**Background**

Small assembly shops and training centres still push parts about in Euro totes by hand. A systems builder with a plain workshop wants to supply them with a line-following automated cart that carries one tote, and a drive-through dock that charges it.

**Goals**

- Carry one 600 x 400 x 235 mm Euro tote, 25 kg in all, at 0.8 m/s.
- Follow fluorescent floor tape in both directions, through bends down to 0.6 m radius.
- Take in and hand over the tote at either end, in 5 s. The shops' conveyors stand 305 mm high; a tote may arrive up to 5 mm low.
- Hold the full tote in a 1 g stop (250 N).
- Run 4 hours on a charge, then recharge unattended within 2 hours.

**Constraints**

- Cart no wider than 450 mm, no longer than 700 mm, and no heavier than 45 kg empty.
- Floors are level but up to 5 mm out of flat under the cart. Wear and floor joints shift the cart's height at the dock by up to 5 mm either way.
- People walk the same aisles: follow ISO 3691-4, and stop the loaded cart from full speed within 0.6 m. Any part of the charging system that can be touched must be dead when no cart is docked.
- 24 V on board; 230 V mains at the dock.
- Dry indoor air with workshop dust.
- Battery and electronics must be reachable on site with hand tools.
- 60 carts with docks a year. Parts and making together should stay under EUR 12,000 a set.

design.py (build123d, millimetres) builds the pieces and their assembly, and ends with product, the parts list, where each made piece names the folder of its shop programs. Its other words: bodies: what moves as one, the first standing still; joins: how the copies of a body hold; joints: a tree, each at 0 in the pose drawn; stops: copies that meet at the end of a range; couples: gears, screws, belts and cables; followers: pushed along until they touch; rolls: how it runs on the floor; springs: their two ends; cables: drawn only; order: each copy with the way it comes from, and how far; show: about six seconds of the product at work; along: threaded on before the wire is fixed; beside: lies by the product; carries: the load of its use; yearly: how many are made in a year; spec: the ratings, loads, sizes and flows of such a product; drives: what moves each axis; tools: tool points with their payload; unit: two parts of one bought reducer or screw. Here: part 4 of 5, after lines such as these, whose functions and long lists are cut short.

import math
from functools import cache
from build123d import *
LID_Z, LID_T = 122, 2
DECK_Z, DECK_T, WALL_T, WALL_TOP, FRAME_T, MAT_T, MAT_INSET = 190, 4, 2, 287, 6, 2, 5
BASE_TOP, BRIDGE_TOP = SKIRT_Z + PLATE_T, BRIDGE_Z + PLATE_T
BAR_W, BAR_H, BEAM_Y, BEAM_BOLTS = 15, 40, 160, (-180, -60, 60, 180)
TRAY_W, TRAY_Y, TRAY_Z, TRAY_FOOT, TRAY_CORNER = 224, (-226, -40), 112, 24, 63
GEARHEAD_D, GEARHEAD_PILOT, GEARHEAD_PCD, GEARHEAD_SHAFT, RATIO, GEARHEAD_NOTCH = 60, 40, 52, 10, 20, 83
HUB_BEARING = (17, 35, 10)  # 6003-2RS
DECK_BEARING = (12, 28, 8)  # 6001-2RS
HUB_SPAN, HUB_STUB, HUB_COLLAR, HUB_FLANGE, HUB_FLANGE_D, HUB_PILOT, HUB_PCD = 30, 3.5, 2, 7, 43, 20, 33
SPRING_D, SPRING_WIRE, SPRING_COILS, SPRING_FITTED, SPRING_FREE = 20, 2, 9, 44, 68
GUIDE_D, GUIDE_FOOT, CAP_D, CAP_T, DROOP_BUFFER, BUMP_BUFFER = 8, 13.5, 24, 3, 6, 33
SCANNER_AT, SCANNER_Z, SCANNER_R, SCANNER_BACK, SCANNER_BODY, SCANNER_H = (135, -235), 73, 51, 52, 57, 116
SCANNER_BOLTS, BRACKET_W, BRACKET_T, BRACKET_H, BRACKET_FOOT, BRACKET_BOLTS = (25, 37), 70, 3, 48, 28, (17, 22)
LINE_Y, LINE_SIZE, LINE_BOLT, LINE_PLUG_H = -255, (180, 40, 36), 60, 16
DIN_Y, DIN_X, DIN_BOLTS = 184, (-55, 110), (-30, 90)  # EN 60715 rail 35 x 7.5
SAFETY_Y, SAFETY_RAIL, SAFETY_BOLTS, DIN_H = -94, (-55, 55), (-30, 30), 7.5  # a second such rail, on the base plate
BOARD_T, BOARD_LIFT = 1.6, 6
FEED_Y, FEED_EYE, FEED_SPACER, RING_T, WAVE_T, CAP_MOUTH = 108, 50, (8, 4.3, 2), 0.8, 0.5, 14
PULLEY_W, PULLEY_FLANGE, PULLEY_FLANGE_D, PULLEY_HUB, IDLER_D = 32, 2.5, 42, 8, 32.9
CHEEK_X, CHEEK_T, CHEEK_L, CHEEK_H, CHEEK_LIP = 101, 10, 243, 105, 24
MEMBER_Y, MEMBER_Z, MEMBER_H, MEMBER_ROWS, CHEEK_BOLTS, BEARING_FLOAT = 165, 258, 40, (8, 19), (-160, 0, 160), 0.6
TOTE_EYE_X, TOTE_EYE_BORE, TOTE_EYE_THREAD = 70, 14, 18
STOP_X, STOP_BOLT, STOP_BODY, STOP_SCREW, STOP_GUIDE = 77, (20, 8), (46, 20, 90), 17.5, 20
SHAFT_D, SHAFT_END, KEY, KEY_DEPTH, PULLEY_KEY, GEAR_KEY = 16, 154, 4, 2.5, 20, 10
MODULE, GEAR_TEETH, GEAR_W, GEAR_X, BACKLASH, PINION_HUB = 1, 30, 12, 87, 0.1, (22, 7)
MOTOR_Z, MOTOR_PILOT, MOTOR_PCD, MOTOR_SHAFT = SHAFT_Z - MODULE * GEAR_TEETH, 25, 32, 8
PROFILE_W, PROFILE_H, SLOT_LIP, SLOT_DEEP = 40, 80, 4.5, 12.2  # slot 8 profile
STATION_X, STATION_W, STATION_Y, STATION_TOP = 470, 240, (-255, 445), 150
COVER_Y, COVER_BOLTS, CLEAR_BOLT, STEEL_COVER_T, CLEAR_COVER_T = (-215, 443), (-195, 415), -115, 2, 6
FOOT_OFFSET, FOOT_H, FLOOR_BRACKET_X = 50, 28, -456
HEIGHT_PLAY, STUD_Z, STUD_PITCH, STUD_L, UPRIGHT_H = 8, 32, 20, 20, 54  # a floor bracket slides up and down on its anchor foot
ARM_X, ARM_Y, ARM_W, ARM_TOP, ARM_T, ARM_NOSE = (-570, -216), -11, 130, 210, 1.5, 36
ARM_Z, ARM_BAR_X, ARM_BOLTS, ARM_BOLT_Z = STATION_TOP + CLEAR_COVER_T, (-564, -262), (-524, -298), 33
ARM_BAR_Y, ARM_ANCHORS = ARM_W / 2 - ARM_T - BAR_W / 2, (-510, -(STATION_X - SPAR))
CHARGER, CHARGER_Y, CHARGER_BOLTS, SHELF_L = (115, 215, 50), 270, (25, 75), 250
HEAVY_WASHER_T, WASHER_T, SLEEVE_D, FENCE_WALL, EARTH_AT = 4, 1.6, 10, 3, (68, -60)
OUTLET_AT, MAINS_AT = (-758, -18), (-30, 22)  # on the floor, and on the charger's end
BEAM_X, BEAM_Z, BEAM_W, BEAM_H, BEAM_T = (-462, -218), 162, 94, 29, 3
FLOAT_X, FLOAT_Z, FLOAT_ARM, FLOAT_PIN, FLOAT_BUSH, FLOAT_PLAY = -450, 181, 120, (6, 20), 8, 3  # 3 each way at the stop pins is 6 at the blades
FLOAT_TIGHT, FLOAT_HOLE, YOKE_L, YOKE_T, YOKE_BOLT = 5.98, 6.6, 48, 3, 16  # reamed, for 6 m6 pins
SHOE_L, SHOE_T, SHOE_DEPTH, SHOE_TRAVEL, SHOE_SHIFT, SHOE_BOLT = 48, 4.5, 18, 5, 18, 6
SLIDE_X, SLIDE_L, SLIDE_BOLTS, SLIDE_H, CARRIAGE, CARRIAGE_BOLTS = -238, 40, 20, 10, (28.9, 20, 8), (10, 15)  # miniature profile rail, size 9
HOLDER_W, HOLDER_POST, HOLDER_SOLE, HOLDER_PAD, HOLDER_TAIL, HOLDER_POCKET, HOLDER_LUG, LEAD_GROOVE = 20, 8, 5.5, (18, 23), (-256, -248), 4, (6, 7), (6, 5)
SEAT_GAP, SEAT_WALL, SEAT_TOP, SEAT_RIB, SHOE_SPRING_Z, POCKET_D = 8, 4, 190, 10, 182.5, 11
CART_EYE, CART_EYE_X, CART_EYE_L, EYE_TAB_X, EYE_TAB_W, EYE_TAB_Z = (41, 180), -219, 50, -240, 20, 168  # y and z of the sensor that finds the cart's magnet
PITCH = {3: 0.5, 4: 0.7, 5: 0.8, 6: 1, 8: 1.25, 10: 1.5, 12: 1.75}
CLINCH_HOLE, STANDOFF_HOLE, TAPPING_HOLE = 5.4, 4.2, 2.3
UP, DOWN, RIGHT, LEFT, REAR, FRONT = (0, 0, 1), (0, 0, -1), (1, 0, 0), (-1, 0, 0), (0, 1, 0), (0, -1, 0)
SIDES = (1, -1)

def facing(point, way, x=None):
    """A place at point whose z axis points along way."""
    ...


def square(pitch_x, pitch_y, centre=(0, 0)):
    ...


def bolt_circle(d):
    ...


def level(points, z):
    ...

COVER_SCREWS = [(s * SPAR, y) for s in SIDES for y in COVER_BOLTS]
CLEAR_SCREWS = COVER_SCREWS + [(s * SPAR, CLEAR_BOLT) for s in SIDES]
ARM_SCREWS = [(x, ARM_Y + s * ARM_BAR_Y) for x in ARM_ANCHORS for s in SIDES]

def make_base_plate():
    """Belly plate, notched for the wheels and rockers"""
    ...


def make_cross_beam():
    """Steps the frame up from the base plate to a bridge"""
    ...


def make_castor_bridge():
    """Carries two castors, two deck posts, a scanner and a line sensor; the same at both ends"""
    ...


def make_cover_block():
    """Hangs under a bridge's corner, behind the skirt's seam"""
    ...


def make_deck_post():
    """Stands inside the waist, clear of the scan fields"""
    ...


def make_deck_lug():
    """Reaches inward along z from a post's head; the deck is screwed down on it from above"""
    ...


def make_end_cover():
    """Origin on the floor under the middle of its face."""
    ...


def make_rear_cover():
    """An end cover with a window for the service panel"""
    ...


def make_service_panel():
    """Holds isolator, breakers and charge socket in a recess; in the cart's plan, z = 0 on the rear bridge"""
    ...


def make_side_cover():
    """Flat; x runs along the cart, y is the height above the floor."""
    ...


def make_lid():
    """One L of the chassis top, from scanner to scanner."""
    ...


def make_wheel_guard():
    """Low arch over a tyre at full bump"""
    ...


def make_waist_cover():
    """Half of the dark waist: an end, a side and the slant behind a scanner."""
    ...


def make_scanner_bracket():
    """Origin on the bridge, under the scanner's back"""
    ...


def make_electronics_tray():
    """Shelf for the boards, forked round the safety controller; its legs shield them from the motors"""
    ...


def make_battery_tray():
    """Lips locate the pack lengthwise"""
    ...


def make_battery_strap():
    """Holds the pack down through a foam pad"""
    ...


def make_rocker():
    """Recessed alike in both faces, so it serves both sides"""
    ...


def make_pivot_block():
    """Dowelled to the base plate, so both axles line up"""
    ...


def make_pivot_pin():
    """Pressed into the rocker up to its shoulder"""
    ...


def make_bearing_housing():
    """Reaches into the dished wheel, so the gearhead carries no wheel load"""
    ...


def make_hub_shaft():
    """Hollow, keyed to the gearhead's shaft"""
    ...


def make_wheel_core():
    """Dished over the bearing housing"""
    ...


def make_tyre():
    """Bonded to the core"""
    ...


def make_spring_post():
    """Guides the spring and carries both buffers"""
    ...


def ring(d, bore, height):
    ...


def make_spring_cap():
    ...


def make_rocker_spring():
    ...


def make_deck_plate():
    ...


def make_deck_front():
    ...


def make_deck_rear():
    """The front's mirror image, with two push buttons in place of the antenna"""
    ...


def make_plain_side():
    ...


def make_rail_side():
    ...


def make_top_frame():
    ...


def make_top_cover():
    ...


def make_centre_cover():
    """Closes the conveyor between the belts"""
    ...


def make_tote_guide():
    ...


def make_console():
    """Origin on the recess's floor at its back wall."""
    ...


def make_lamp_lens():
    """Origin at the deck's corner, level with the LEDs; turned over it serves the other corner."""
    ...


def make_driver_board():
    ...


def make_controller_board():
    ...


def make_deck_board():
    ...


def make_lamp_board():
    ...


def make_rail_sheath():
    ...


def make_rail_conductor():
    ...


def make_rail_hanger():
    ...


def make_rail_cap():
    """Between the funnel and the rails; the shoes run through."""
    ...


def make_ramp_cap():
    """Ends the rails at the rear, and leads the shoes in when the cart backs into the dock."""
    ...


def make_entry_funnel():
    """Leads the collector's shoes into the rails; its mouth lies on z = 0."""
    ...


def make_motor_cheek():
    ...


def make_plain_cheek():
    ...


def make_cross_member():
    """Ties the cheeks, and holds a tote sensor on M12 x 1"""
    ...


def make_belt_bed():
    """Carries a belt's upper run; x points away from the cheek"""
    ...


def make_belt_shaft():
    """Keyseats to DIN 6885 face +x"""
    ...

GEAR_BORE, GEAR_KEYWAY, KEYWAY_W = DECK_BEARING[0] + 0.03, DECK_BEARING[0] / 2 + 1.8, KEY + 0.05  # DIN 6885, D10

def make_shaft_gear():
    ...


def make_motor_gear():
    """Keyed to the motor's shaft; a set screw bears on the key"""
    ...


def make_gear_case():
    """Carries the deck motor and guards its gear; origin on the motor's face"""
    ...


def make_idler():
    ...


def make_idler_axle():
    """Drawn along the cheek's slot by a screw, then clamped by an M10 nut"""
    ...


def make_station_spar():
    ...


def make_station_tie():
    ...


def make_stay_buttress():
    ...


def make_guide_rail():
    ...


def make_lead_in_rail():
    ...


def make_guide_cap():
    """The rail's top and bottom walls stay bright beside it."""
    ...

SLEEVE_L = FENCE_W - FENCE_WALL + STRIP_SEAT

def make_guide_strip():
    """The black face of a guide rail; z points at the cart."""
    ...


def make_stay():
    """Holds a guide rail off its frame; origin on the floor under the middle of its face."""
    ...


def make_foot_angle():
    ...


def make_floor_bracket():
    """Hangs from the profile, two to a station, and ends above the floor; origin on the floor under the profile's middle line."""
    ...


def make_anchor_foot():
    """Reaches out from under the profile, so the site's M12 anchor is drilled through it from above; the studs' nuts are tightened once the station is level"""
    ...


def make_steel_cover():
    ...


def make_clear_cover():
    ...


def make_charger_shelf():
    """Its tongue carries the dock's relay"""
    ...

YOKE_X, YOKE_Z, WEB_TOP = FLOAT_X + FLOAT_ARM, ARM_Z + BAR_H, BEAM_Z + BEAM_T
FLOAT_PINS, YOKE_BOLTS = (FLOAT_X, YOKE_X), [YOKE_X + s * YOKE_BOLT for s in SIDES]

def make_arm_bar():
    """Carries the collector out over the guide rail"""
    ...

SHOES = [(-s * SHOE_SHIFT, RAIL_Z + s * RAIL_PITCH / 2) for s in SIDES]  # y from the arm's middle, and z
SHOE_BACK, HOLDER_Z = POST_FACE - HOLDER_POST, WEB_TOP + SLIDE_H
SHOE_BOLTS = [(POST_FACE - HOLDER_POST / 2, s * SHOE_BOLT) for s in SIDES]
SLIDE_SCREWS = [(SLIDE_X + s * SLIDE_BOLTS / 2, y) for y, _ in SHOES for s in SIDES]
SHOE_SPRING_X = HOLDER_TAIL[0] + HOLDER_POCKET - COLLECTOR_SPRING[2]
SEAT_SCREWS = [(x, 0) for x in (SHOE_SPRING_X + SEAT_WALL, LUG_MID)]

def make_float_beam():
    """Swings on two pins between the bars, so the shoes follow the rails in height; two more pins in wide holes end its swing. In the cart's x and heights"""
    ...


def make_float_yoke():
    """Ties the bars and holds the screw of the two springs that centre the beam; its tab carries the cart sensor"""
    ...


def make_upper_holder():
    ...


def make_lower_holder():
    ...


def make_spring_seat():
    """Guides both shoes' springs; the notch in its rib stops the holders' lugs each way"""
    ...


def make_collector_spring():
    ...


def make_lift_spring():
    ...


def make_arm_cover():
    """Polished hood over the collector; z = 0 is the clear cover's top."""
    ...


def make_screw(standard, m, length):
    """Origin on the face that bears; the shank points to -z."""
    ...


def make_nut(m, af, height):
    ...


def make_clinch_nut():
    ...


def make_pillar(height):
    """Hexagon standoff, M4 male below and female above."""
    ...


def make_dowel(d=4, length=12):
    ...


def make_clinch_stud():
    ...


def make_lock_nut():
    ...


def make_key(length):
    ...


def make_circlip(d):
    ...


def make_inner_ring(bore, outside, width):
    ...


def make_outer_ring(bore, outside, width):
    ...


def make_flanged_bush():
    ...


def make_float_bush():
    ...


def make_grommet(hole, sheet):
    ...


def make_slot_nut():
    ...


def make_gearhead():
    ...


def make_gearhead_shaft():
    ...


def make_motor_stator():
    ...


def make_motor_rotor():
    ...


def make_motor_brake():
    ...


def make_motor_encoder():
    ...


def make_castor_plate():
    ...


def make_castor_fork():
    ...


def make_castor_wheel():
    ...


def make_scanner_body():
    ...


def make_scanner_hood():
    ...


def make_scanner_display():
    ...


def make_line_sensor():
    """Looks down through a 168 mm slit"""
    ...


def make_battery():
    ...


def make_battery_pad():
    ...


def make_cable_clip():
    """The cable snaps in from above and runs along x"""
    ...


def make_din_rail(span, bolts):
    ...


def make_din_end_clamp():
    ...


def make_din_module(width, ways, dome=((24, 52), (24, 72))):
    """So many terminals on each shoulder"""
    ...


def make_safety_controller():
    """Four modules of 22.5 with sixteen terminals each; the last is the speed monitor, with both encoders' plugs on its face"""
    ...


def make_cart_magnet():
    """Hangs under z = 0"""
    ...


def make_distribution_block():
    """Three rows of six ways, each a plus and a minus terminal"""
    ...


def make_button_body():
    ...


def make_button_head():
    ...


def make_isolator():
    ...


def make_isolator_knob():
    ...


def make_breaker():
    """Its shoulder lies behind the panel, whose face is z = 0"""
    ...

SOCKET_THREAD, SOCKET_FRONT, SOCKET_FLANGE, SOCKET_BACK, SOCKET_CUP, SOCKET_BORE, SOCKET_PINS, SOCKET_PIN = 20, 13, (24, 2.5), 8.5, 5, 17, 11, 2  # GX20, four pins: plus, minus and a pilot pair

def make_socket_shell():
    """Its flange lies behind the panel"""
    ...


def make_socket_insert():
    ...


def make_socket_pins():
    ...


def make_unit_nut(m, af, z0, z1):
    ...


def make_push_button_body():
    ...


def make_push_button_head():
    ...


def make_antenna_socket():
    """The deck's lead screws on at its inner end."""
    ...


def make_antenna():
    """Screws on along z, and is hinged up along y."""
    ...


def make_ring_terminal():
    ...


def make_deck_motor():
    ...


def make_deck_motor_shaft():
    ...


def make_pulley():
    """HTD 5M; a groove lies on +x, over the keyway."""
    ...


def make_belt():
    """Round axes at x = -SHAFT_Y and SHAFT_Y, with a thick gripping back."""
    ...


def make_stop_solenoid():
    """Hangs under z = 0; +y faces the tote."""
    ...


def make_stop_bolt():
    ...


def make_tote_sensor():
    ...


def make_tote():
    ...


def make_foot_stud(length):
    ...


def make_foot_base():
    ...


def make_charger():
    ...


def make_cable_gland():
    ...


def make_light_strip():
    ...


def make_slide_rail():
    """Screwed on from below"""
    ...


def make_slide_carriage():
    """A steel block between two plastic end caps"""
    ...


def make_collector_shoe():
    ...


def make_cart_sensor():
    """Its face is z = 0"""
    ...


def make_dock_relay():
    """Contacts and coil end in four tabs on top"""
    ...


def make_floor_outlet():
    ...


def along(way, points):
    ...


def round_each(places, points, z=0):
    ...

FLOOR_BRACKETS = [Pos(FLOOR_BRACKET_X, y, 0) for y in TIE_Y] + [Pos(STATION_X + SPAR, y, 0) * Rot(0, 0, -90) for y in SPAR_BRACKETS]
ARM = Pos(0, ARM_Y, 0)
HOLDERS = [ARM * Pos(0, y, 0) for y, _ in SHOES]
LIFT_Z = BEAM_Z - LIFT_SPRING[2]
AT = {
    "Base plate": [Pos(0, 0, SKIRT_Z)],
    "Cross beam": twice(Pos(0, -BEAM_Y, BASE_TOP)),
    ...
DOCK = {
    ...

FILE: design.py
    "Upper slot nut": [facing(p, UP, FRONT) for p in level([(s * STATION_X + x, y) for s, some in zip(SIDES, (COVER_SCREWS, CLEAR_SCREWS)) for x, y in some] + ARM_SCREWS[2:], STATION_TOP - SLOT_LIP)],
    "Steel cover": [Pos(STATION_X, 0, STATION_TOP)],
    "Steel cover screw": round_each([Pos(STATION_X, 0, STATION_TOP)], COVER_SCREWS, STEEL_COVER_T),
    "Clear cover": [Pos(-STATION_X, 0, STATION_TOP)],
    "Cover washer": round_each([Pos(-STATION_X, 0, STATION_TOP)], CLEAR_SCREWS, CLEAR_COVER_T) + along(DOWN, level(ARM_SCREWS[:2], STATION_TOP)),
    "Clear cover screw": round_each([Pos(-STATION_X, 0, STATION_TOP)], CLEAR_SCREWS, CLEAR_COVER_T + WASHER_T),
    "Arm bar": [Pos(0, ARM_Y + s * ARM_BAR_Y, ARM_Z) for s in SIDES],
    "Arm bar screw": along(UP, level(ARM_SCREWS, ARM_Z + BAR_H)),
    "Arm bar nut": along(DOWN, level(ARM_SCREWS[:2], STATION_TOP - WASHER_T)),
    "Float pin": [ARM * facing((x, s * (ARM_BAR_Y + BAR_W / 2), FLOAT_Z), (0, -s, 0)) for s in SIDES for x in FLOAT_PINS],
    "Float beam": [ARM],
    "Float bush": [ARM * facing((FLOAT_X, s * BEAM_W / 2, FLOAT_Z), (0, s, 0)) for s in SIDES],
    **dict.fromkeys(("Slide rail", "Slide carriage"), [p * Pos(SLIDE_X, 0, WEB_TOP) for p in HOLDERS]),
    "Slide screw": [ARM * facing(p, DOWN) for p in level(SLIDE_SCREWS, BEAM_Z)],
    "Spring seat": [ARM],
    "Seat screw": [ARM * facing(p, DOWN) for p in level(SEAT_SCREWS, BEAM_Z)],
    "Upper holder": HOLDERS[:1],
    "Lower holder": HOLDERS[1:],
    "Holder screw": round_each(HOLDERS, square(*CARRIAGE_BOLTS, (SLIDE_X, 0)), HOLDER_Z + HOLDER_SOLE),
    "Collector shoe": [ARM * Pos(0, y, z) for y, z in SHOES],
    "Shoe screw": round_each([ARM * Pos(0, y, z) for y, z in SHOES], SHOE_BOLTS, SHOE_T / 2),
    "Collector spring": [p * facing((SHOE_SPRING_X, 0, SHOE_SPRING_Z), RIGHT) for p in HOLDERS] + [ARM * Pos(YOKE_X, 0, WEB_TOP)],
    "Float yoke": [ARM],
    "Yoke screw": along(UP, [(x, ARM_Y + s * ARM_BAR_Y, YOKE_Z + YOKE_T) for x in YOKE_BOLTS for s in SIDES]),
    "Float screw": [ARM * Pos(YOKE_X, 0, YOKE_Z + YOKE_T)],
    "Lift spring": [ARM * Pos(YOKE_X, 0, LIFT_Z)],
    "Float washer": [ARM * facing((YOKE_X, 0, LIFT_Z), DOWN)],
    "Float nut": [ARM * facing((YOKE_X, 0, LIFT_Z - 1), DOWN)],
    "Cart sensor": [ARM * facing((CART_EYE_X, *CART_EYE), RIGHT)],
    "Cart sensor nut": [ARM * facing((x, *CART_EYE), way, UP) for x, way in ((EYE_TAB_X, RIGHT), (EYE_TAB_X - YOKE_T, LEFT))],
    "Arm cover": [Pos(0, ARM_Y, ARM_Z)],
    "Arm cover screw": [facing((x, ARM_Y + s * ARM_W / 2, ARM_Z + ARM_BOLT_Z), (0, s, 0)) for s in SIDES for x in ARM_BOLTS],
    "Floor outlet": [Pos(*OUTLET_AT, 0)],
}
AT.update(DOCK)


def copies(name, piece):
    return [place * piece for place in AT[name]]


# The cart's machine screws and set screws have a locking patch to DIN 267-28.
SCREWS = {
    "Base screw": ("ISO7380", 6, 16), "Bridge screw": ("ISO7380", 6, 16), "Block screw": ("ISO7380", 4, 12), "Post foot screw": ("ISO4762", 8, 20),
    "Castor screw": ("ISO7380", 6, 8), "Line sensor screw": ("ISO4762", 5, 12), "Housing screw": ("ISO4762", 5, 25), "Wheel screw": ("ISO4762", 5, 12),
    "Pivot screw": ("ISO7380", 6, 16), "Spring post screw": ("ISO7380", 5, 12), "Spring cap screw": ("ISO7380", 4, 10), "Strap screw": ("ISO7380", 5, 8),
    "Tray foot screw": ("ISO7380", 5, 8), "Tray top screw": ("ISO7380", 4, 8), "Board screw": ("ISO4762", 3, 8), "DIN rail screw": ("ISO7380", 4, 6),
    "Scanner screw": ("ISO7380", 5, 10), "Bracket screw": ("ISO7380", 5, 8), "Waist screw": ("ISO7380", 4, 10), "Waist tab screw": ("ISO7380", 4, 10), "Guard screw": ("TAPPING", 2.9, 9.5),
    "Lid screw": ("ISO7380", 4, 8), "Cover screw": ("ISO7380", 4, 10), "Lug screw": ("ISO7380", 6, 35), "Deck screw": ("ISO4762", 6, 25), "Wall screw": ("ISO7380", 4, 10),
    "Lens screw": ("ISO7380", 3, 8), "Lamp board screw": ("ISO4762", 3, 8), "Console screw": ("TAPPING", 2.9, 9.5), "Feed screw": ("ISO7380", 4, 8),
    "Hanger screw": ("TAPPING", 2.9, 9.5), "Funnel screw": ("TAPPING", 2.9, 9.5), "Cheek screw": ("ISO7380", 5, 12), "Pulley set screw": ("ISO4026", 4, 6),
    "Deck motor screw": ("ISO7380", 4, 10), "Gear set screw": ("ISO4026", 4, 5), "Case screw": ("ISO4762", 5, 35), "Member screw": ("ISO7380", 5, 20),
    "Take-up screw": ("ISO4017", 4, 30), "Bed screw": ("ISO4762", 5, 25), "Top frame screw": ("ISO10642", 4, 12), "Guide screw": ("ISO4762", 4, 20),
    "Centre screw": ("ISO10642", 3, 10), "Frame screw": ("ISO4762", 8, 45), "Stay screw": ("ISO7380", 6, 14), "Buttress screw": ("ISO4762", 6, 55),
    "Angle screw": ("ISO7380", 5, 16), "Guide cap screw": ("ISO7380", 5, 16), "Strip screw": ("ISO4762", 6, 50), "Floor bracket screw": ("ISO7380", 6, 14),
    "Shelf screw": ("ISO7380", 6, 12), "Charger screw": ("ISO7380", 4, 6), "Earth screw": ("ISO7380", 4, 8), "Steel cover screw": ("ISO7380", 6, 12), "Clear cover screw": ("ISO4762", 6, 18),
    "Arm bar screw": ("ISO4762", 6, 55), "Yoke screw": ("ISO7380", 5, 12), "Arm cover screw": ("ISO7380", 5, 10), "Service panel screw": ("ISO7380", 4, 6), "Stop screw": ("ISO10642", 4, 12),
    "Magnet screw": ("ISO7380", 4, 16), "Relay screw": ("ISO7380", 4, 10), "Slide screw": ("ISO7380", 4, 8), "Seat screw": ("TAPPING", 2.9, 9.5), "Holder screw": ("ISO4762", 3, 8),
    "Shoe screw": ("TAPPING", 2.9, 13), "Float screw": ("ISO4017", 5, 70),
}
BRIGHT_SCREWS = ("Guide cap screw", "Steel cover screw", "Clear cover screw", "Arm cover screw")


def screws(name):
    return copies(name, make_screw(*SCREWS[name]))


if __name__ == "__main__":
    assembly = Compound(children=[
        *copies("Base plate", make_base_plate()),  # Base plate
        *copies("Cross beam", make_cross_beam()),  # Cross beam
        *screws("Base screw"),  # Base screw
        *copies("Castor bridge", make_castor_bridge()),  # Castor bridge
        *screws("Bridge screw"),  # Bridge screw
        *copies("Cover block", make_cover_block()),  # Cover block
        *screws("Block screw"),  # Block screw
        *copies("Deck post", make_deck_post()),  # Deck post
        *screws("Post foot screw"),  # Post foot screw
        *copies("Castor plate", make_castor_plate()),  # Castor plate
        *copies("Castor fork", make_castor_fork()),  # Castor fork
        *copies("Castor wheel", make_castor_wheel()),  # Castor wheel
        *screws("Castor screw"),  # Castor screw
        *copies("Line sensor", make_line_sensor()),  # Line sensor
        *screws("Line sensor screw"),  # Line sensor screw
        *copies("Rocker", make_rocker()),  # Rocker
        *copies("Bearing housing", make_bearing_housing()),  # Bearing housing
        *copies("Hub bearing outer ring", make_outer_ring(*HUB_BEARING)),  # Hub bearing outer ring
        *copies("Hub bearing inner ring", make_inner_ring(*HUB_BEARING)),  # Hub bearing inner ring
        *copies("Hub spacer", ring(21, 17.2, HUB_SPAN - 2 * HUB_BEARING[2])),  # Hub spacer
        *copies("Hub shaft", make_hub_shaft()),  # Hub shaft
        *copies("Hub circlip", make_circlip(17)),  # Hub circlip
        *copies("Gearhead", make_gearhead()),  # Gearhead
        *copies("Gearhead shaft", make_gearhead_shaft()),  # Gearhead shaft
        *copies("Motor stator", make_motor_stator()),  # Motor stator
        *copies("Motor rotor", make_motor_rotor()),  # Motor rotor
        *copies("Motor brake", make_motor_brake()),  # Motor brake
        *copies("Motor encoder", make_motor_encoder()),  # Motor encoder
        *screws("Housing screw"),  # Housing screw
        *copies("Wheel core", make_wheel_core()),  # Wheel core
        *copies("Tyre", make_tyre()),  # Tyre
        *screws("Wheel screw"),  # Wheel screw
        *copies("Pivot block", make_pivot_block()),  # Pivot block
        *copies("Pivot bush", make_flanged_bush()),  # Pivot bush
        *copies("Pivot dowel", make_dowel()),  # Pivot dowel
        *copies("Pivot pin", make_pivot_pin()),  # Pivot pin
        *copies("Pivot circlip", make_circlip(10)),  # Pivot circlip
        *screws("Pivot screw"),  # Pivot screw
        *copies("Spring post", make_spring_post()),  # Spring post
        *screws("Spring post screw"),  # Spring post screw
        *copies("Droop buffer", ring(SPRING_D, GUIDE_D - 0.3, DROOP_BUFFER)),  # Droop buffer
        *copies("Bump buffer", ring(15, GUIDE_D - 0.3, BUMP_BUFFER)),  # Bump buffer
        *copies("Rocker spring", make_rocker_spring()),  # Rocker spring
        *copies("Spring cap", make_spring_cap()),  # Spring cap
        *screws("Spring cap screw"),  # Spring cap screw
        *copies("Battery tray", make_battery_tray()),  # Battery tray
        *copies("Battery", make_battery()),  # Battery
        *copies("Battery strap", make_battery_strap()),  # Battery strap
        *copies("Battery pad", make_battery_pad()),  # Battery pad
        *copies("Strap cable clip", make_cable_clip()),  # Strap cable clip
        *screws("Strap screw"),  # Strap screw
        *copies("Tray pillar", make_pillar(TRAY_Z - BRIDGE_TOP)),  # Tray pillar
        *copies("Electronics tray", make_electronics_tray()),  # Electronics tray
        *copies("Tray standoff", ring(STANDOFF_HOLE, 3, WALL_T + BOARD_LIFT)),  # Tray standoff
        *screws("Tray foot screw"),  # Tray foot screw
        *screws("Tray top screw"),  # Tray top screw
        *copies("Driver board", make_driver_board()),  # Driver board
        *copies("Controller board", make_controller_board()),  # Controller board
        *copies("Deck board", make_deck_board()),  # Deck board
        *screws("Board screw"),  # Board screw
        *copies("DIN rail", make_din_rail(DIN_X, DIN_BOLTS)),  # DIN rail
        *copies("Safety rail", make_din_rail(SAFETY_RAIL, SAFETY_BOLTS)),  # Safety rail
        *screws("DIN rail screw"),  # DIN rail screw
        *copies("Safety controller", make_safety_controller()),  # Safety controller
        *copies("Safety end clamp", make_din_end_clamp()),  # Safety end clamp
        *copies("Contactor", make_din_module(18, 2)),  # Contactor
        *copies("Charge diode", make_din_module(27, 3)),  # Charge diode
        *copies("Charge relay", make_din_module(18, 2)),  # Charge relay
        *copies("Charge breaker", make_din_module(18, 1)),  # Charge breaker
        *copies("Pack terminal", make_din_module(18, 2, dome=())),  # Pack terminal
        *copies("Distribution block", make_distribution_block()),  # Distribution block
        *copies("DIN end clamp", make_din_end_clamp()),  # DIN end clamp
        *copies("Service panel", make_service_panel()),  # Service panel
        *screws("Service panel screw"),  # Service panel screw
        *copies("Isolator", make_isolator()),  # Isolator
        *copies("Isolator knob", make_isolator_knob()),  # Isolator knob
        *copies("Main breaker", make_breaker()),  # Main breaker
        *copies("Logic breaker", make_breaker()),  # Logic breaker
        *copies("Breaker nut", make_nut(12, 14, 3)),  # Breaker nut
        *copies("Socket shell", make_socket_shell()),  # Socket shell
        *copies("Socket insert", make_socket_insert()),  # Socket insert
        *copies("Socket pins", make_socket_pins()),  # Socket pins
        *copies("Socket nut", make_unit_nut(SOCKET_THREAD, 23, 2, 4)),  # Socket nut
        *copies("Scanner bracket", make_scanner_bracket()),  # Scanner bracket
        *copies("Scanner body", make_scanner_body()),  # Scanner body
        *copies("Scanner hood", make_scanner_hood()),  # Scanner hood
        *copies("Scanner display", make_scanner_display()),  # Scanner display
        *screws("Scanner screw"),  # Scanner screw
        *screws("Bracket screw"),  # Bracket screw
        *copies("Waist cover", make_waist_cover()),  # Waist cover
        *copies("Waist clinch nut", make_clinch_nut()),  # Waist clinch nut
        *screws("Waist screw"),  # Waist screw
        *screws("Waist tab screw"),  # Waist tab screw
        *copies("Lid pillar", make_pillar(LID_Z - BRIDGE_TOP)),  # Lid pillar
        *copies("Lid", make_lid()),  # Lid
        *copies("Wheel guard", make_wheel_guard()),  # Wheel guard
        *screws("Guard screw"),  # Guard screw
        *screws("Lid screw"),  # Lid screw
        *copies("End cover", make_end_cover()),  # End cover
        *copies("Rear cover", make_rear_cover()),  # Rear cover
        *copies("Side cover", make_side_cover()),  # Side cover
        *screws("Cover screw"),  # Cover screw
        *copies("Deck plate", make_deck_plate()),  # Deck plate
        *copies("Deck standoff", ring(STANDOFF_HOLE, 3, DECK_T + BOARD_LIFT)),  # Deck standoff
        *copies("Deck grommet", make_grommet(40, DECK_T)),  # Deck grommet
        *copies("Cart magnet", make_cart_magnet()),  # Cart magnet
        *screws("Magnet screw"),  # Magnet screw
        *copies("Deck lug", make_deck_lug()),  # Deck lug
        *screws("Lug screw"),  # Lug screw
        *copies("Deck washer", ring(20, 6.4, HEAVY_WASHER_T)),  # Deck washer
        *screws("Deck screw"),  # Deck screw
        *copies("Deck cable clip", make_cable_clip()),  # Deck cable clip
        *copies("Deck front", make_deck_front()),  # Deck front
        *copies("Deck rear", make_deck_rear()),  # Deck rear
        *copies("Plain side", make_plain_side()),  # Plain side
        *copies("Rail side", make_rail_side()),  # Rail side
        *copies("Foot clinch nut", make_clinch_nut()),  # Foot clinch nut
        *copies("Head clinch nut", make_clinch_nut()),  # Head clinch nut
        *screws("Wall screw"),  # Wall screw
        *copies("Lamp lens", make_lamp_lens()),  # Lamp lens
        *screws("Lens screw"),  # Lens screw
        *copies("Lamp board", make_lamp_board()),  # Lamp board
        *screws("Lamp board screw"),  # Lamp board screw
        *copies("Console", make_console()),  # Console
        *screws("Console screw"),  # Console screw
        *copies("Stop button body", make_button_body()),  # Stop button body
        *copies("Stop button head", make_button_head()),  # Stop button head
        *copies("Panel nut", ring(29, 22, 5)),  # Panel nut
        *copies("Push button body", make_push_button_body()),  # Push button body
        *copies("Push button head", make_push_button_head()),  # Push button head
        *copies("Push button nut", make_unit_nut(16, 18, -WALL_T - 3, -WALL_T)),  # Push button nut
        *copies("Antenna socket", make_antenna_socket()),  # Antenna socket
        *copies("Antenna nut", make_nut(6.35, 8, 2)),  # Antenna nut
        *copies("Antenna", make_antenna()),  # Antenna
        *copies("Rail sheath", make_rail_sheath()),  # Rail sheath
        *copies("Rail conductor", make_rail_conductor()),  # Rail conductor
        *copies("Feed spacer", ring(*FEED_SPACER)),  # Feed spacer
        *copies("Ring terminal", make_ring_terminal()),  # Ring terminal
        *copies("Feed washer", ring(9, 4.3, WAVE_T)),  # Feed washer
        *screws("Feed screw"),  # Feed screw
        *copies("Feed grommet", make_grommet(20, WALL_T)),  # Feed grommet
        *copies("Rail hanger", make_rail_hanger()),  # Rail hanger
        *copies("Rail cap", make_rail_cap()),  # Rail cap
        *copies("Ramp cap", make_ramp_cap()),  # Ramp cap
        *screws("Hanger screw"),  # Hanger screw
        *copies("Entry funnel", make_entry_funnel()),  # Entry funnel
        *screws("Funnel screw"),  # Funnel screw
        *copies("Motor cheek", make_motor_cheek()),  # Motor cheek
        *copies("Plain cheek", make_plain_cheek()),  # Plain cheek
        *screws("Cheek screw"),  # Cheek screw
        *copies("Shaft bearing outer ring", make_outer_ring(*DECK_BEARING)),  # Shaft bearing outer ring
        *copies("Shaft bearing inner ring", make_inner_ring(*DECK_BEARING)),  # Shaft bearing inner ring
        *copies("Belt shaft", make_belt_shaft()),  # Belt shaft
        *copies("Pulley key", make_key(PULLEY_KEY)),  # Pulley key
        *copies("Gear key", make_key(GEAR_KEY)),  # Gear key
        *copies("Shaft gear", make_shaft_gear()),  # Shaft gear
        *copies("Gear spacer", ring(16, GEAR_BORE, CHEEK_X - GEAR_X - GEAR_W)),  # Gear spacer
        *copies("Pulley", make_pulley()),  # Pulley
        *screws("Pulley set screw"),  # Pulley set screw
        *copies("Gear case", make_gear_case()),  # Gear case
        *copies("Deck motor", make_deck_motor()),  # Deck motor
        *copies("Deck motor shaft", make_deck_motor_shaft()),  # Deck motor shaft
        *screws("Deck motor screw"),  # Deck motor screw
        *copies("Motor gear", make_motor_gear()),  # Motor gear
        *screws("Gear set screw"),  # Gear set screw
        *copies("Case dowel", make_dowel()),  # Case dowel
        *screws("Case screw"),  # Case screw
        *copies("Cross member", make_cross_member()),  # Cross member
        *screws("Member screw"),  # Member screw
        *copies("Stop solenoid", make_stop_solenoid()),  # Stop solenoid
        *copies("Stop bolt", make_stop_bolt()),  # Stop bolt
        *screws("Stop screw"),  # Stop screw
        *copies("Tote sensor", make_tote_sensor()),  # Tote sensor
        *copies("Sensor nut", make_nut(12, 17, 4)),  # Sensor nut
        *copies("Idler", make_idler()),  # Idler
        *copies("Idler bearing outer ring", make_outer_ring(*DECK_BEARING)),  # Idler bearing outer ring
        *copies("Idler bearing inner ring", make_inner_ring(*DECK_BEARING)),  # Idler bearing inner ring
        *copies("Idler spacer", ring(16, 12.2, PULLEY_W - 2 * DECK_BEARING[2])),  # Idler spacer
        *copies("Idler axle", make_idler_axle()),  # Idler axle
        *copies("Idler circlip", make_circlip(12)),  # Idler circlip
        *copies("Axle washer", ring(20, 10.5, 2)),  # Axle washer
        *copies("Axle nut", make_nut(10, 16, 8.4)),  # Axle nut
        *screws("Take-up screw"),  # Take-up screw
        *copies("Belt bed", make_belt_bed()),  # Belt bed
        *screws("Bed screw"),  # Bed screw
        *copies("Belt", make_belt()),  # Belt
        *copies("Top frame", make_top_frame()),  # Top frame
        *screws("Top frame screw"),  # Top frame screw
        *copies("Top cover", make_top_cover()),  # Top cover
        *copies("Tote guide", make_tote_guide()),  # Tote guide
        *screws("Guide screw"),  # Guide screw
        *copies("Centre cover", make_centre_cover()),  # Centre cover
        *screws("Centre screw"),  # Centre screw
        *copies("Tote", make_tote()),  # Tote
        *copies("Station spar", make_station_spar()),  # Station spar
        *copies("Station tie", make_station_tie()),  # Station tie
        *screws("Frame screw"),  # Frame screw
        *copies("Short foot stud", make_foot_stud(80)),  # Short foot stud
        *copies("Short foot base", make_foot_base()),  # Short foot base
        *copies("Long foot stud", make_foot_stud(120)),  # Long foot stud
        *copies("Long foot base", make_foot_base()),  # Long foot base
        *copies("Lower foot nut", make_nut(12, 18, 6)),  # Lower foot nut
        *copies("Upper foot nut", make_nut(12, 18, 6)),  # Upper foot nut
        *copies("Stay", make_stay()),  # Stay
        *screws("Stay screw"),  # Stay screw
        *copies("Side slot nut", make_slot_nut()),  # Side slot nut
        *copies("Stay buttress", make_stay_buttress()),  # Stay buttress
        *copies("Buttress washer", ring(20, 6.4, HEAVY_WASHER_T)),  # Buttress washer
        *screws("Buttress screw"),  # Buttress screw
        *copies("Foot angle", make_foot_angle()),  # Foot angle
        *screws("Angle screw"),  # Angle screw
        *copies("Angle nut", make_nut(5, 8, 4.7)),  # Angle nut
        *copies("Guide rail", make_guide_rail()),  # Guide rail
        *copies("Lead-in rail", make_lead_in_rail()),  # Lead-in rail
        *copies("Guide cap", make_guide_cap()),  # Guide cap
        *screws("Guide cap screw"),  # Guide cap screw

        *copies("Guide strip", make_guide_strip()),  # Guide strip
        *copies("Strip sleeve", ring(SLEEVE_D, 6.4, SLEEVE_L)),  # Strip sleeve
        *copies("Strip washer", ring(12, 6.4, WASHER_T)),  # Strip washer
        *screws("Strip screw"),  # Strip screw
        *copies("Strip nut", make_nut(6, 10, 5.2)),  # Strip nut
        *copies("Floor bracket", make_floor_bracket()),  # Floor bracket
        *screws("Floor bracket screw"),  # Floor bracket screw
        *copies("Bracket stud", make_clinch_stud()),  # Bracket stud
        *copies("Anchor foot", make_anchor_foot()),  # Anchor foot
        *copies("Stud washer", ring(12, 6.4, WASHER_T)),  # Stud washer
        *copies("Stud nut", make_nut(6, 10, 5.2)),  # Stud nut
        *copies("Lower slot nut", make_slot_nut()),  # Lower slot nut
        *copies("Charger shelf", make_charger_shelf()),  # Charger shelf
        *screws("Shelf screw"),  # Shelf screw
        *copies("Charger", make_charger()),  # Charger
        *screws("Charger screw"),  # Charger screw
        *screws("Earth screw"),  # Earth screw
        *copies("Earth terminal", make_ring_terminal()),  # Earth terminal
        *copies("Earth washer", ring(9, 4.3, WAVE_T)),  # Earth washer
        *copies("Earth nut", make_nut(4, 7, 3.2)),  # Earth nut
        *copies("Dock relay", make_dock_relay()),  # Dock relay
        *screws("Relay screw"),  # Relay screw
        *copies("Relay nut", make_nut(4, 7, 3.2)),  # Relay nut
        *copies("Cable gland", make_cable_gland()),  # Cable gland
        *copies("Light strip", make_light_strip()),  # Light strip
        *copies("Upper slot nut", make_slot_nut()),  # Upper slot nut
        *copies("Steel cover", make_steel_cover()),  # Steel cover
        *screws("Steel cover screw"),  # Steel cover screw
        *copies("Clear cover", make_clear_cover()),  # Clear cover
        *copies("Cover washer", ring(18, 6.4, WASHER_T)),  # Cover washer
        *screws("Clear cover screw"),  # Clear cover screw
        *copies("Arm bar", make_arm_bar()),  # Arm bar
        *screws("Arm bar screw"),  # Arm bar screw
        *copies("Arm bar nut", make_nut(6, 10, 5.2)),  # Arm bar nut
        *copies("Float pin", make_dowel(*FLOAT_PIN)),  # Float pin
        *copies("Float beam", make_float_beam()),  # Float beam
        *copies("Float bush", make_float_bush()),  # Float bush
        *copies("Slide rail", make_slide_rail()),  # Slide rail
        *copies("Slide carriage", make_slide_carriage()),  # Slide carriage
        *screws("Slide screw"),  # Slide screw
        *copies("Spring seat", make_spring_seat()),  # Spring seat
        *screws("Seat screw"),  # Seat screw
        *copies("Upper holder", make_upper_holder()),  # Upper holder
        *copies("Lower holder", make_lower_holder()),  # Lower holder
        *screws("Holder screw"),  # Holder screw
        *copies("Collector shoe", make_collector_shoe()),  # Collector shoe
        *screws("Shoe screw"),  # Shoe screw
        *copies("Collector spring", make_collector_spring()),  # Collector spring
        *copies("Float yoke", make_float_yoke()),  # Float yoke
        *screws("Yoke screw"),  # Yoke screw
        *screws("Float screw"),  # Float screw
        *copies("Lift spring", make_lift_spring()),  # Lift spring
        *copies("Float washer", ring(15, 5.3, 1)),  # Float washer
        *copies("Float nut", make_lock_nut()),  # Float nut
        *copies("Cart sensor", make_cart_sensor()),  # Cart sensor
        *copies("Cart sensor nut", make_nut(12, 17, 4)),  # Cart sensor nut
        *copies("Arm cover", make_arm_cover()),  # Arm cover
        *screws("Arm cover screw"),  # Arm cover screw
        *copies("Floor outlet", make_floor_outlet()),  # Floor outlet
    ])

# ---- Pieces
PLATE, SHEET, PROFILE, ACETAL = "aluminium 6061-T6", "aluminium 5052-H32", "aluminium 6063-T6", "acetal (POM)"
SHEET_STEEL, BRACKET_STEEL, SHAFT_STEEL, TURNING_STEEL, STAINLESS = "steel DC01", "mild steel S235", "steel C45", "free-cutting steel 11SMnPb30", "stainless steel 304"
GREY, LIGHT_GREY, BLACK, NAVY = "#868888 paint", "#9c9d9a paint", "#1c1d20 paint", "#14172a paint"
MADE = {
    "Base plate": (PLATE, "aluminium"),
    "Cross beam": (PLATE, "aluminium"),
    "Castor bridge": (PLATE, "aluminium"),
    "Cover block": (PLATE, "aluminium"),
    "Deck post": (PLATE, "aluminium"),
    "Deck lug": (PLATE, "aluminium"),
    "Rocker": (PLATE, "aluminium"),
    "Bearing housing": (PLATE, "aluminium"),
    "Hub shaft": (SHAFT_STEEL, "blackened steel"),
    "Wheel core": (PLATE, "aluminium"),
    "Tyre": ("rubber NBR", "#7a3b22 rubber"),
    "Pivot block": (PLATE, "aluminium"),
    "Pivot pin": (SHAFT_STEEL, "blackened steel"),
    "Spring post": (TURNING_STEEL, "zinc steel"),
    "Rocker spring": ("spring steel", "steel"),
    "Spring cap": (SHEET_STEEL, "zinc steel"),
    "Battery tray": (SHEET_STEEL, "zinc steel"),
    "Battery strap": (SHEET_STEEL, "zinc steel"),
    "Electronics tray": (SHEET, "aluminium"),
    "Service panel": (SHEET_STEEL, "zinc steel"),
    "Driver board": ("FR4", "green plastic"),
    "Controller board": ("FR4", "green plastic"),
    "Deck board": ("FR4", "green plastic"),
    "Lamp board": ("FR4", "white plastic"),
    "Scanner bracket": (SHEET_STEEL, "zinc steel"),
    "Waist cover": (SHEET, NAVY),
    "Lid": (SHEET, BLACK),
    "Wheel guard": ("PA12", "black plastic"),
    "End cover": (SHEET_STEEL, GREY),
    "Rear cover": (SHEET_STEEL, GREY),
    "Side cover": (SHEET_STEEL, GREY),
    "Deck plate": (SHEET, LIGHT_GREY),
    "Deck front": (SHEET, LIGHT_GREY),
    "Deck rear": (SHEET, LIGHT_GREY),
    "Plain side": (SHEET, LIGHT_GREY),
    "Rail side": (SHEET, LIGHT_GREY),
    "Lamp lens": ("acrylic", "clear"),
    "Console": ("PA12", "#a4a5a2 plastic"),
    "Rail sheath": ("PVC", "#d9bf3c plastic"),
    "Rail conductor": ("copper", "copper"),
    "Rail hanger": ("PA12", "black plastic"),
    "Rail cap": ("PA12", "black plastic"),
    "Ramp cap": ("PA12", "black plastic"),
    "Entry funnel": ("PA12", "white plastic"),
    "Motor cheek": (PLATE, "aluminium"),
    "Plain cheek": (PLATE, "aluminium"),
    "Belt shaft": (SHAFT_STEEL, "blackened steel"),
    "Shaft gear": (SHAFT_STEEL, "blackened steel"),
    "Motor gear": (SHAFT_STEEL, "blackened steel"),
    "Gear case": (PLATE, "aluminium"),
    "Cross member": (PLATE, "aluminium"),
    "Idler": (PLATE, "aluminium"),
    "Idler axle": (SHAFT_STEEL, "blackened steel"),
    "Belt bed": (ACETAL, "black plastic"),
    "Top frame": (PLATE, "aluminium"),
    "Top cover": ("acrylic", "black plastic"),
    "Tote guide": (ACETAL, "black plastic"),
    "Centre cover": (SHEET, BLACK),
    "Station spar": (PROFILE, "aluminium"),
    "Station tie": (PROFILE, "aluminium"),
    "Stay": (BRACKET_STEEL, "zinc steel"),
    "Stay buttress": (PROFILE, "aluminium"),
    "Foot angle": (BRACKET_STEEL, "zinc steel"),
    "Guide rail": (PROFILE, "aluminium"),
    "Lead-in rail": (PROFILE, "aluminium"),
    "Guide cap": (ACETAL, "black plastic"),
    "Guide strip": (ACETAL, "black plastic"),
    "Floor bracket": (BRACKET_STEEL, "zinc steel"),
    "Charger shelf": (SHEET, "aluminium"),
    "Steel cover": (STAINLESS, "stainless steel"),
    "Clear cover": ("acrylic", "clear"),
    "Arm bar": (PLATE, "aluminium"),
    "Arm cover": (STAINLESS, "chrome"),
    "Anchor foot": (BRACKET_STEEL, "zinc steel"),
    "Float beam": (SHEET, "aluminium"),
    "Float yoke": (SHEET_STEEL, "zinc steel"),
    "Upper holder": ("PA12", "black plastic"),
    "Lower holder": ("PA12", "black plastic"),
    "Spring seat": ("PA12", "black plastic"),
    "Collector spring": ("spring steel", "steel"),
    "Lift spring": ("spring steel", "steel"),
}


def thread(male, d, pitch, start, end):
    return {"male": male, "d": d, "pitch": pitch, "from": list(start), "to": list(end)}


def axial(male, d, pitch, z0, z1):
    return thread(male, d, pitch, (0, 0, z0), (0, 0, z1))


def sockets(m, way, depth, points):
    return [thread(False, m, PITCH[m], p, Vector(p) + Vector(way) * depth) for p in points]


def unit(name, material, finish, grams, *threads, **more):
    return {"bought": name, "material": material, "finish": finish, "grams": grams, **({"threads": list(threads)} if threads else {}), **more}


PLANNED = {"Cross member": {"threads": [thread(False, 12, 1, (TOTE_EYE_X, 0, 0), (TOTE_EYE_X, 0, TOTE_EYE_THREAD))]}}
GEARMOTOR = "brushless planetary gear motor 60 mm, 24 V 100 W 3000 rpm, 20:1, with 0.15 N m brake and two-output 500-pulse encoder"
DECK_GEARMOTOR = "brushless planetary gear motor 42 mm, 24 V 50 W, 110 rpm, 2.7 N m, keyed shaft, encoder"
CASTOR = "swivel castor, top plate 60 x 60, 50 x 20 polyurethane, 66 high, 50 kg"
LIDAR = "safety laser scanner 270 degrees, 24 V 4 W, PL d, 102 x 104 x 116"
STOP_BUTTON = "low emergency stop button 22 mm, 32 mm head, twist release, 2 NC"
SOLENOID = "locking solenoid 24 V 20 W at 25% duty, spring-extended, guided flat bolt 20 x 8, 20 mm stroke, end switch"
ISOLATING_SWITCH = "rotary battery isolator switch 22 mm, 25 A, with detents"
PUSH_BUTTON = "panel push button 16 mm, momentary, flush, 3 A"
CHARGE_SOCKET = "GX aviation connector, 20 mm panel socket, 4 pins, 250 V, 10 A"
BALL_SLIDE = "profile rail and carriage miniature 9, 40 long, tapped M4 from below, 1.86 kN"
BOUGHT = {
    "Castor plate": unit(CASTOR, "zinc steel", "zinc steel", 86),
    "Castor fork": unit(CASTOR, "zinc steel", "zinc steel", 93),
    "Castor wheel": unit(CASTOR, "polyurethane", "dark grey plastic", 40),
    "Line sensor": unit("ultraviolet optical line sensor 24 V 3 W, 180 mm field, RS-485", "aluminium", "#1b1d24 paint", 300, *sockets(5, DOWN, 8, [(s * LINE_BOLT, 0, 0) for s in SIDES])),
    "Deck grommet": unit("rubber grommet 40 x 35 x 4", "rubber", "black rubber", 5),
    "Feed grommet": unit("rubber grommet 20 x 15 x 2", "rubber", "black rubber", 2),
    **{f"{where} bearing {side} ring": {"bought": f"BEARING {size}"} for where, size in (("Hub", 6003), ("Shaft", 6001), ("Idler", 6001)) for side in ("outer", "inner")},
    **{f"{where} circlip": unit(f"shaft circlip DIN 471 {d} x 1", "spring steel", "blackened steel", d / 20, flexible=True) for where, d in (("Hub", 17), ("Pivot", 10), ("Idler", 12))},
    "Gearhead": unit(GEARMOTOR, "steel", "blackened steel", 620, *sockets(5, DOWN, 10, level(bolt_circle(GEARHEAD_PCD), 0))),
    "Gearhead shaft": unit(GEARMOTOR, "steel", "steel", 130),
    "Motor stator": unit(GEARMOTOR, "steel", "black paint", 460),
    "Motor rotor": unit(GEARMOTOR, "steel", "steel", 170),
    "Motor brake": unit(GEARMOTOR, "steel", "zinc steel", 220),
    "Motor encoder": unit(GEARMOTOR, "PBT", "black plastic", 25),
    "Pivot bush": unit("flanged plain bush 12 x 14 x 12, flange 20, plastic", "filled pa6 with solid lubricant", "dark grey plastic", 1),
    "Pivot dowel": {"bought": "ISO2338 4x12"},
    "Case dowel": {"bought": "ISO2338 4x12"},
    "Droop buffer": unit("elastomer spring 20 x 7.7 x 6", "rubber", "black rubber", 2),
    "Bump buffer": unit("elastomer spring 15 x 7.7 x 33", "rubber", "black rubber", 5),
    "Battery": unit("LiFePO4 pack 25.6 V 15 Ah with protection board, thermistor and RS-485 gauge", "ABS", "#23262b plastic", 3600),
    **{name: unit(f"hexagon standoff M4 x {h}, male and female", "brass", "nickel", h / 3.2, axial(True, 4, 0.7, 0, -6), axial(False, 4, 0.7, h, h - 10)) for name, h in (("Tray pillar", TRAY_Z - BRIDGE_TOP), ("Lid pillar", LID_Z - BRIDGE_TOP))},
    "Battery pad": unit("self-adhesive EPDM foam pad 160 x 50 x 5", "foam", "black rubber", 5),
    **dict.fromkeys(("Strap cable clip", "Deck cable clip"), unit("self-adhesive cable clip for 3 to 6 mm", "PA6", "white plastic", 0.8)),
    "Tray standoff": {"bought": "STANDOFF M3x8"},
    "Deck standoff": {"bought": "STANDOFF M3x10"},
    **{name: unit(f"top-hat rail EN 60715 35 x 7.5, {b - a} long", "zinc steel", "zinc steel", round((b - a) / 3)) for name, (a, b) in (("DIN rail", DIN_X), ("Safety rail", SAFETY_RAIL))},
    "Safety controller": unit("modular safety controller 24 V 8 W, four modules, 90 x 108 x 121, with two-encoder speed monitor, 20 inputs, 8 short-proof outputs of 1 A, for DIN rail", "PC", "#e8c81e plastic", 620),
    "Contactor": unit("contactor 24 V coil, 25 A DC, mirror contact, for DIN rail", "PA6", "light grey plastic", 140),
    "Charge diode": unit("ideal-diode module 24 V, two inputs of 20 A, with an input-live contact, for DIN rail", "PA6", "light grey plastic", 110),
    "Charge relay": unit("installation relay 24 V 1 W coil, one NC contact 20 A at 30 V DC, for DIN rail", "PA6", "light grey plastic", 90),
    "Charge breaker": unit("miniature circuit breaker 16 A, one pole, 60 V DC, for DIN rail", "PA6", "light grey plastic", 110),
    "Pack terminal": unit("junction terminal 32 A, four ways, for DIN rail", "PA6", "grey plastic", 35),
    "Cart magnet": unit("actuating magnet in a housing 36 x 14 x 12, for two M4 screws", "PA6", "black plastic", 20),
    "Distribution block": unit("distribution block 32 A, three plus rows of six ways and a common minus, for DIN rail", "PA6", "grey plastic", 90),
    **{f"{name} breaker": unit(f"thermal circuit breaker {amps} A, 32 V DC, push to reset, M12 x 1 neck", "PA6", "black plastic", 18, axial(True, 12, 1, 8, -1)) for name, amps in (("Main", 25), ("Logic", 4))},
    "Breaker nut": unit("panel nut M12 x 1", "brass", "nickel", 1.5, axial(False, 12, 1, 0, 3)),
    "Socket shell": unit(CHARGE_SOCKET, "zinc alloy, nickel plated", "nickel", 14.9, axial(True, SOCKET_THREAD, 1, 0, SOCKET_FRONT)),
    "Socket insert": unit(CHARGE_SOCKET, "phenolic", "black plastic", 2.4),
    "Socket pins": unit(CHARGE_SOCKET, "brass, silver plated", "brass", 1.98),
    "Socket nut": unit(CHARGE_SOCKET, "brass, nickel plated", "nickel", 2.4, axial(False, SOCKET_THREAD, 1, 2, 4)),
    **dict.fromkeys(("DIN end clamp", "Safety end clamp"), unit("snap-on end clamp for DIN rail", "PA6", "grey plastic", 6)),
    "Scanner body": unit(LIDAR, "aluminium", "#dcc416 paint", 560, *sockets(5, RIGHT, 8, [(-SCANNER_BACK, s * SCANNER_BOLTS[0], SCANNER_BOLTS[1]) for s in SIDES])),
    "Scanner hood": unit(LIDAR, "PC", "black plastic", 235),
    "Scanner display": unit(LIDAR, "PC", "black plastic", 5),
    **{f"{where} clinch nut": {"bought": "CLINCH M4"} for where in ("Foot", "Head", "Waist")},
    "Stop button body": unit(STOP_BUTTON, "PA6", "grey plastic", 22, axial(True, 22, 1.5, -0.5, -24)),
    "Stop button head": unit(STOP_BUTTON, "PA6", "#c0392f plastic", 9),
    "Panel nut": unit("panel ring nut M22 x 1.5", "PA6", "grey plastic", 4, axial(False, 22, 1.5, 0, 5)),
    "Isolator": unit(ISOLATING_SWITCH, "PA6", "black plastic", 40, axial(True, 22, 1.5, -0.5, -30)),
    "Isolator knob": unit(ISOLATING_SWITCH, "PA6", "black plastic", 5),
    "Push button body": unit(PUSH_BUTTON, "stainless steel 304", "stainless steel", 13.7, axial(True, 16, 1, 0, -15)),
    "Push button head": unit(PUSH_BUTTON, "stainless steel 304", "stainless steel", 2.3),
    "Push button nut": unit(PUSH_BUTTON, "nickel brass", "nickel", 2.4, axial(False, 16, 1, -WALL_T, -WALL_T - 3)),
    "Antenna socket": unit("SMA bulkhead adapter, socket to socket", "brass", "brass", 4, axial(True, 6.35, 0.706, 8, -1)),
    "Antenna nut": unit("SMA panel nut 1/4-36", "brass", "brass", 0.5, axial(False, 6.35, 0.706, 0, 2)),
    "Antenna": unit("hinged stub antenna 2.4 GHz, SMA", "TPE", "black plastic", 9, axial(False, 6.35, 0.706, 2.5, 9)),
    **dict.fromkeys(("Ring terminal", "Earth terminal"), unit("ring terminal M4, 2.5 mm2", "copper", "tin", 1.5)),
    "Feed spacer": unit("contact washer 8 x 4.3 x 2", "copper", "tin", 0.6),
    "Feed washer": {"bought": "DIN137 M4"},
    "Earth washer": {"bought": "DIN137 M4"},
    "Earth nut": {"bought": "ISO4032 M4"},
    "Pulley key": unit("parallel key DIN 6885 A 4 x 4 x 20", "steel C45", "steel", 2.4),
    "Gear key": unit("parallel key DIN 6885 A 4 x 4 x 10", "steel C45", "steel", 1.1),
    "Hub spacer": unit("distance sleeve 21 x 17.2 x 10", "steel", "steel", 9),
    "Idler spacer": unit("distance sleeve 16 x 12.2 x 16", "steel", "steel", 10.5),
    "Gear spacer": unit("support washer 12 x 16 x 2", "steel", "steel", 1.4),
    "Pulley": unit("timing pulley HTD 5M, 24 teeth, 25 mm belt, bore 12, keyway", "aluminium 6061", "aluminium", 85, thread(False, 4, 0.7, (0, 6, PULLEY_W + PULLEY_HUB / 2), (0, 13.5, PULLEY_W + PULLEY_HUB / 2))),
    "Belt": unit("timing belt HTD 5M, 25 wide, endless, 1000 long, 3 mm grip backing", "rubber", "black rubber", 165),
    "Deck motor": unit(DECK_GEARMOTOR, "steel", "grey zinc steel", 700, *sockets(4, DOWN, 8, level(bolt_circle(MOTOR_PCD), 0))),
    "Deck motor shaft": unit(DECK_GEARMOTOR, "steel C45", "steel", 14),
    "Stop solenoid": unit(SOLENOID, "steel", "zinc steel", 340, *sockets(4, DOWN, 10, [(s * STOP_SCREW, 0, 0) for s in SIDES])),
    "Stop bolt": unit(SOLENOID, "steel", "blackened steel", 80),
    "Tote sensor": unit("photoelectric proximity sensor M12 x 1, 24 V, PNP", "brass", "nickel", 20, axial(True, 12, 1, -14, MEMBER_H - 1)),
    **dict.fromkeys(("Sensor nut", "Cart sensor nut"), unit("sensor lock nut M12 x 1", "brass", "nickel", 4, axial(False, 12, 1, 0, 4))),
    "Axle washer": {"bought": "ISO7089 M10"},
    "Axle nut": {"bought": "ISO4032 M10"},
    "Tote": unit("Euro container 600 x 400 x 235", "PP", "#0f6470 plastic", 2500, prop=True),
    **{f"{size} foot stud": unit(f"levelling foot M12 x {n}, base 80, 500 kg", "zinc steel", "zinc steel", 20 + 0.9 * n, axial(True, 12, 1.75, FOOT_H, FOOT_H + n)) for size, n in (("Short", 80), ("Long", 120))},
    **{f"{size} foot base": unit(f"levelling foot M12 x {n}, base 80, 500 kg", "PA6", "black plastic", 30) for size, n in (("Short", 80), ("Long", 120))},
    "Lower foot nut": {"bought": "ISO4035 M12"},
    "Upper foot nut": {"bought": "ISO4035 M12"},
    **{f"{where} slot nut": unit("T-slot nut for profile, slot 8, M6, drop-in, steel", "mild steel", "zinc steel", 13.8, axial(False, 6, 1, 1.2, -6.4)) for where in ("Side", "Lower", "Upper")},
    **dict.fromkeys(("Buttress washer", "Deck washer"), unit("heavy washer 6.4 x 20 x 4", "steel", "zinc steel", 9)),
    "Strip sleeve": unit("compression limiter sleeve 10 x 6.4 x 32", "steel", "zinc steel", 11.6),
    "Strip washer": {"bought": "ISO7089 M6"},
    "Cover washer": unit("large washer ISO 7093 M6, 18 x 1.6", "stainless steel 304", "stainless steel", 2.8),
    "Angle nut": {"bought": "ISO4032 M5"},
    "Strip nut": {"bought": "ISO4032 M6"},
    "Arm bar nut": {"bought": "ISO4032 M6"},
    "Charger": unit("enclosed battery charger 230 V to 28.8 V 10 A, constant current and voltage, fused", "aluminium", "aluminium", 950, *sockets(4, UP, 6, level(square(2 * CHARGER_BOLTS[0], 2 * CHARGER_BOLTS[1]), 0)),
                    thread(False, 16, 1.5, (MAINS_AT[0], -CHARGER[1] / 2, MAINS_AT[1]), (MAINS_AT[0], 10 - CHARGER[1] / 2, MAINS_AT[1]))),
    "Cable gland": unit("cable gland M16 x 1.5 with cord grip", "PA6", "black plastic", 6, axial(True, 16, 1.5, 0, -8)),
    "Light strip": unit("self-adhesive LED bar 10 to 30 V, 6 W, blue, 560 long, with fused lead", "PC", "#6a4cff plastic", 60),
    "Dock relay": unit("flange-mount power relay, 24 V 1 W coil with diode, one NO contact 30 A at 30 V DC", "PA6", "black plastic", 85),
    "Relay nut": {"bought": "ISO4032 M4"},
    "Cart sensor": unit("magnetic proximity sensor M12 x 1, 10 to 30 V, PNP 200 mA, 90 mm range", "brass", "nickel", 25, axial(True, 12, 1, -1, 6 - CART_EYE_L)),
    "Bracket stud": {"bought": f"STUD M6x{STUD_L}"},
    "Stud washer": {"bought": "ISO7089 M6"},
    "Stud nut": {"bought": "ISO4032 M6"},
    "Float pin": {"bought": "ISO2338 6x20"},
    "Float bush": unit("flanged plain bush 6 x 8 x 4, flange 12, plastic", "filled pa6 with solid lubricant", "dark grey plastic", 0.22),
    "Float washer": unit("large or penny washer ISO7093 M5, 15 x 1, zinc steel", "mild steel", "zinc steel", 1.2),
    "Float nut": {"bought": "ISO7040 M5"},
    "Slide rail": unit(BALL_SLIDE, "bearing steel", "ground steel", 15, *sockets(4, UP, 6.5, [(s * SLIDE_BOLTS / 2, 0, 0) for s in SIDES])),
    "Slide carriage": unit(BALL_SLIDE, "bearing steel", "ground steel", 16, *sockets(3, DOWN, 3, level(square(*CARRIAGE_BOLTS), SLIDE_H))),
    "Collector shoe": unit("copper-graphite collector shoe 25 A, 48 x 4.5, with bevelled ends and flexible lead", "copper graphite", "dark grey", 20),
    "Floor outlet": unit("floor outlet with mains plug", "ABS", "white plastic", 60),
}


def named(name, *numbers):
    return [f"{name}-{n}" for n in numbers or range(1, len(AT[name]) + 1)]


def share(k, *names, of=2):
    """The k-th of equal shares of each piece's copies."""
    return [c for name in names for c in named(name)[k * len(AT[name]) // of:(k + 1) * len(AT[name]) // of]]


def put(these, way, travel=60):
    return {"put": these, "from": list(way), "travel": travel}


def drive(these, travel=40, way=1):
    """Steps that bring each copy in along its own axis."""
    steps = {}
    for copy in these:
        name, _, n = copy.rpartition("-")
        steps.setdefault(tuple(round(way * v, 4) + 0.0 for v in Plane(AT[name][int(n) - 1]).z_dir), []).append(copy)
    return [put(some, axis, travel) for axis, some in steps.items()]


def group(name, first, *steps):
    return {"group": name, "steps": [{"put": first}, *steps]}


def fitted(name, way, travel=150):
    return put([f"@{name}"], way, travel)


def bearing(where, n):
    return [f"{where} bearing outer ring-{n}", f"{where} bearing inner ring-{n}"]


def bridge_unit(k, end):
    castors = [put(share(n, "Castor plate", "Castor fork", "Castor wheel", of=4), DOWN, 80) for n in (2 * k, 2 * k + 1)]
    return [
        group(f"{end} bridge", share(k, "Castor bridge"), put(share(k, "Cover block"), DOWN), *drive(share(k, "Block screw")), put(share(k, "Deck post"), UP), *drive(share(k, "Post foot screw")),
              *castors, *drive(share(k, "Castor screw"), 10), put(share(k, "Line sensor"), DOWN), *drive(share(k, "Line sensor screw"))),
        fitted(f"{end} bridge", UP),
    ]


def drive_unit(k, side):
    out, inward, mine = (SIDES[k], 0, 0), (-SIDES[k], 0, 0), lambda *names: share(k, *names)
    return [
        group(f"{side} hub", mine("Bearing housing"), put(bearing("Hub", 2 * k + 1), out), put(mine("Hub spacer"), inward), put(bearing("Hub", 2 * k + 2), inward), put(mine("Hub shaft"), out), put(mine("Hub circlip"), inward)),
        group(f"{side} pivot", mine("Pivot block"), *drive(mine("Pivot bush", "Pivot dowel"))),
        group(f"{side} wheel", mine("Wheel core"), {"put": mine("Tyre"), "in_place": "poured"}),
        group(f"{side} drive", mine("Rocker"), fitted(f"{side} pivot", inward), put(mine("Pivot pin"), inward, 80), put(mine("Pivot circlip"), out), fitted(f"{side} hub", out),
              put(mine("Gearhead", "Gearhead shaft", "Motor stator", "Motor rotor", "Motor brake", "Motor encoder"), inward), *drive(mine("Housing screw")), fitted(f"{side} wheel", out), *drive(mine("Wheel screw"))),
        fitted(f"{side} drive", UP, 220),
    ]


def idler_unit(k, side):
    out, inward = (SIDES[k], 0, 0), (-SIDES[k], 0, 0)
    return [
        group(f"{side} idler", share(k, "Idler"), put(bearing("Idler", 2 * k + 1), inward), put(share(k, "Idler spacer"), out), put(bearing("Idler", 2 * k + 2), out),
              put(share(k, "Idler axle"), inward), put(share(k, "Idler circlip"), out)),
        fitted(f"{side} idler", out),
    ]


def side_wall(k, *more):
    wall = ("Plain side", "Rail side")[k]
    nuts = range(3 * k + 1, 3 * k + 4)
    lamps = []
    for n in (2 * k + 1, 2 * k + 2):
        way = REAR if n % 2 else FRONT
        lamps += [group(f"lamp {n}", named("Lamp lens", n), put(named("Lamp board", n), way), *drive(share(n - 1, "Lamp board screw", of=4))), fitted(f"lamp {n}", (-SIDES[k], 0, 0), 80)]
    return [group(wall, named(wall), *drive(named("Foot clinch nut", *nuts) + named("Head clinch nut", *nuts), 8), *lamps, *drive(share(k, "Lens screw")), *more), fitted(wall, (SIDES[k], 0, 0))]


def end_wall(k, end, *more):
    wall, way, nuts = f"Deck {end}", (FRONT, REAR)[k], (2 * k + 7, 2 * k + 8)
    return [
        group(f"{end} console", share(k, "Console"), {**drive(share(k, "Stop button body"))[0], "put": share(k, "Stop button body", "Stop button head")}, *drive(named("Panel nut", k + 1))),
        group(wall, named(wall), *drive(named("Foot clinch nut", *nuts) + named("Head clinch nut", *nuts), 8), fitted(f"{end} console", way), *drive(share(k, "Console screw")), *more),
        fitted(wall, way),
    ]


def guide_unit(k, side):
    mine = lambda name: named(name)[k::2]
    return [
        group(f"{side} guide", mine("Guide rail"), put(mine("Lead-in rail"), REAR), *drive(mine("Guide cap")), *drive(named("Guide cap screw", 2 * k + 1, 2 * k + 2, 2 * k + 5, 2 * k + 6))),
        fitted(f"{side} guide", UP), *drive(mine("Guide strip")), *drive(mine("Strip sleeve"), 50), *drive(mine("Strip washer")), *drive(mine("Strip screw"), 70), *drive(mine("Strip nut"), 15),
    ]


def slot_nuts(spar):
    """The nuts that slide into a spar's slots."""
    x = AT["Station spar"][named("Station spar").index(spar)].position.X
    return [c for name in ("Side slot nut", "Lower slot nut", "Upper slot nut") for c, place in zip(named(name), AT[name]) if abs(place.position.X - x) < PROFILE_W / 2]


def floor_fixing(n):
    mine, name = lambda what: share(n, what, of=4), f"floor bracket {n + 1}"
    return [group(name, mine("Floor bracket"), *drive(mine("Bracket stud"), 25, -1)), fitted(name, DOWN), *drive(mine("Floor bracket screw"), 20),
            put(mine("Anchor foot"), Plane(FLOOR_BRACKETS[n]).y_dir, 25), *drive(mine("Stud washer"), 20), *drive(mine("Stud nut"), 20)]
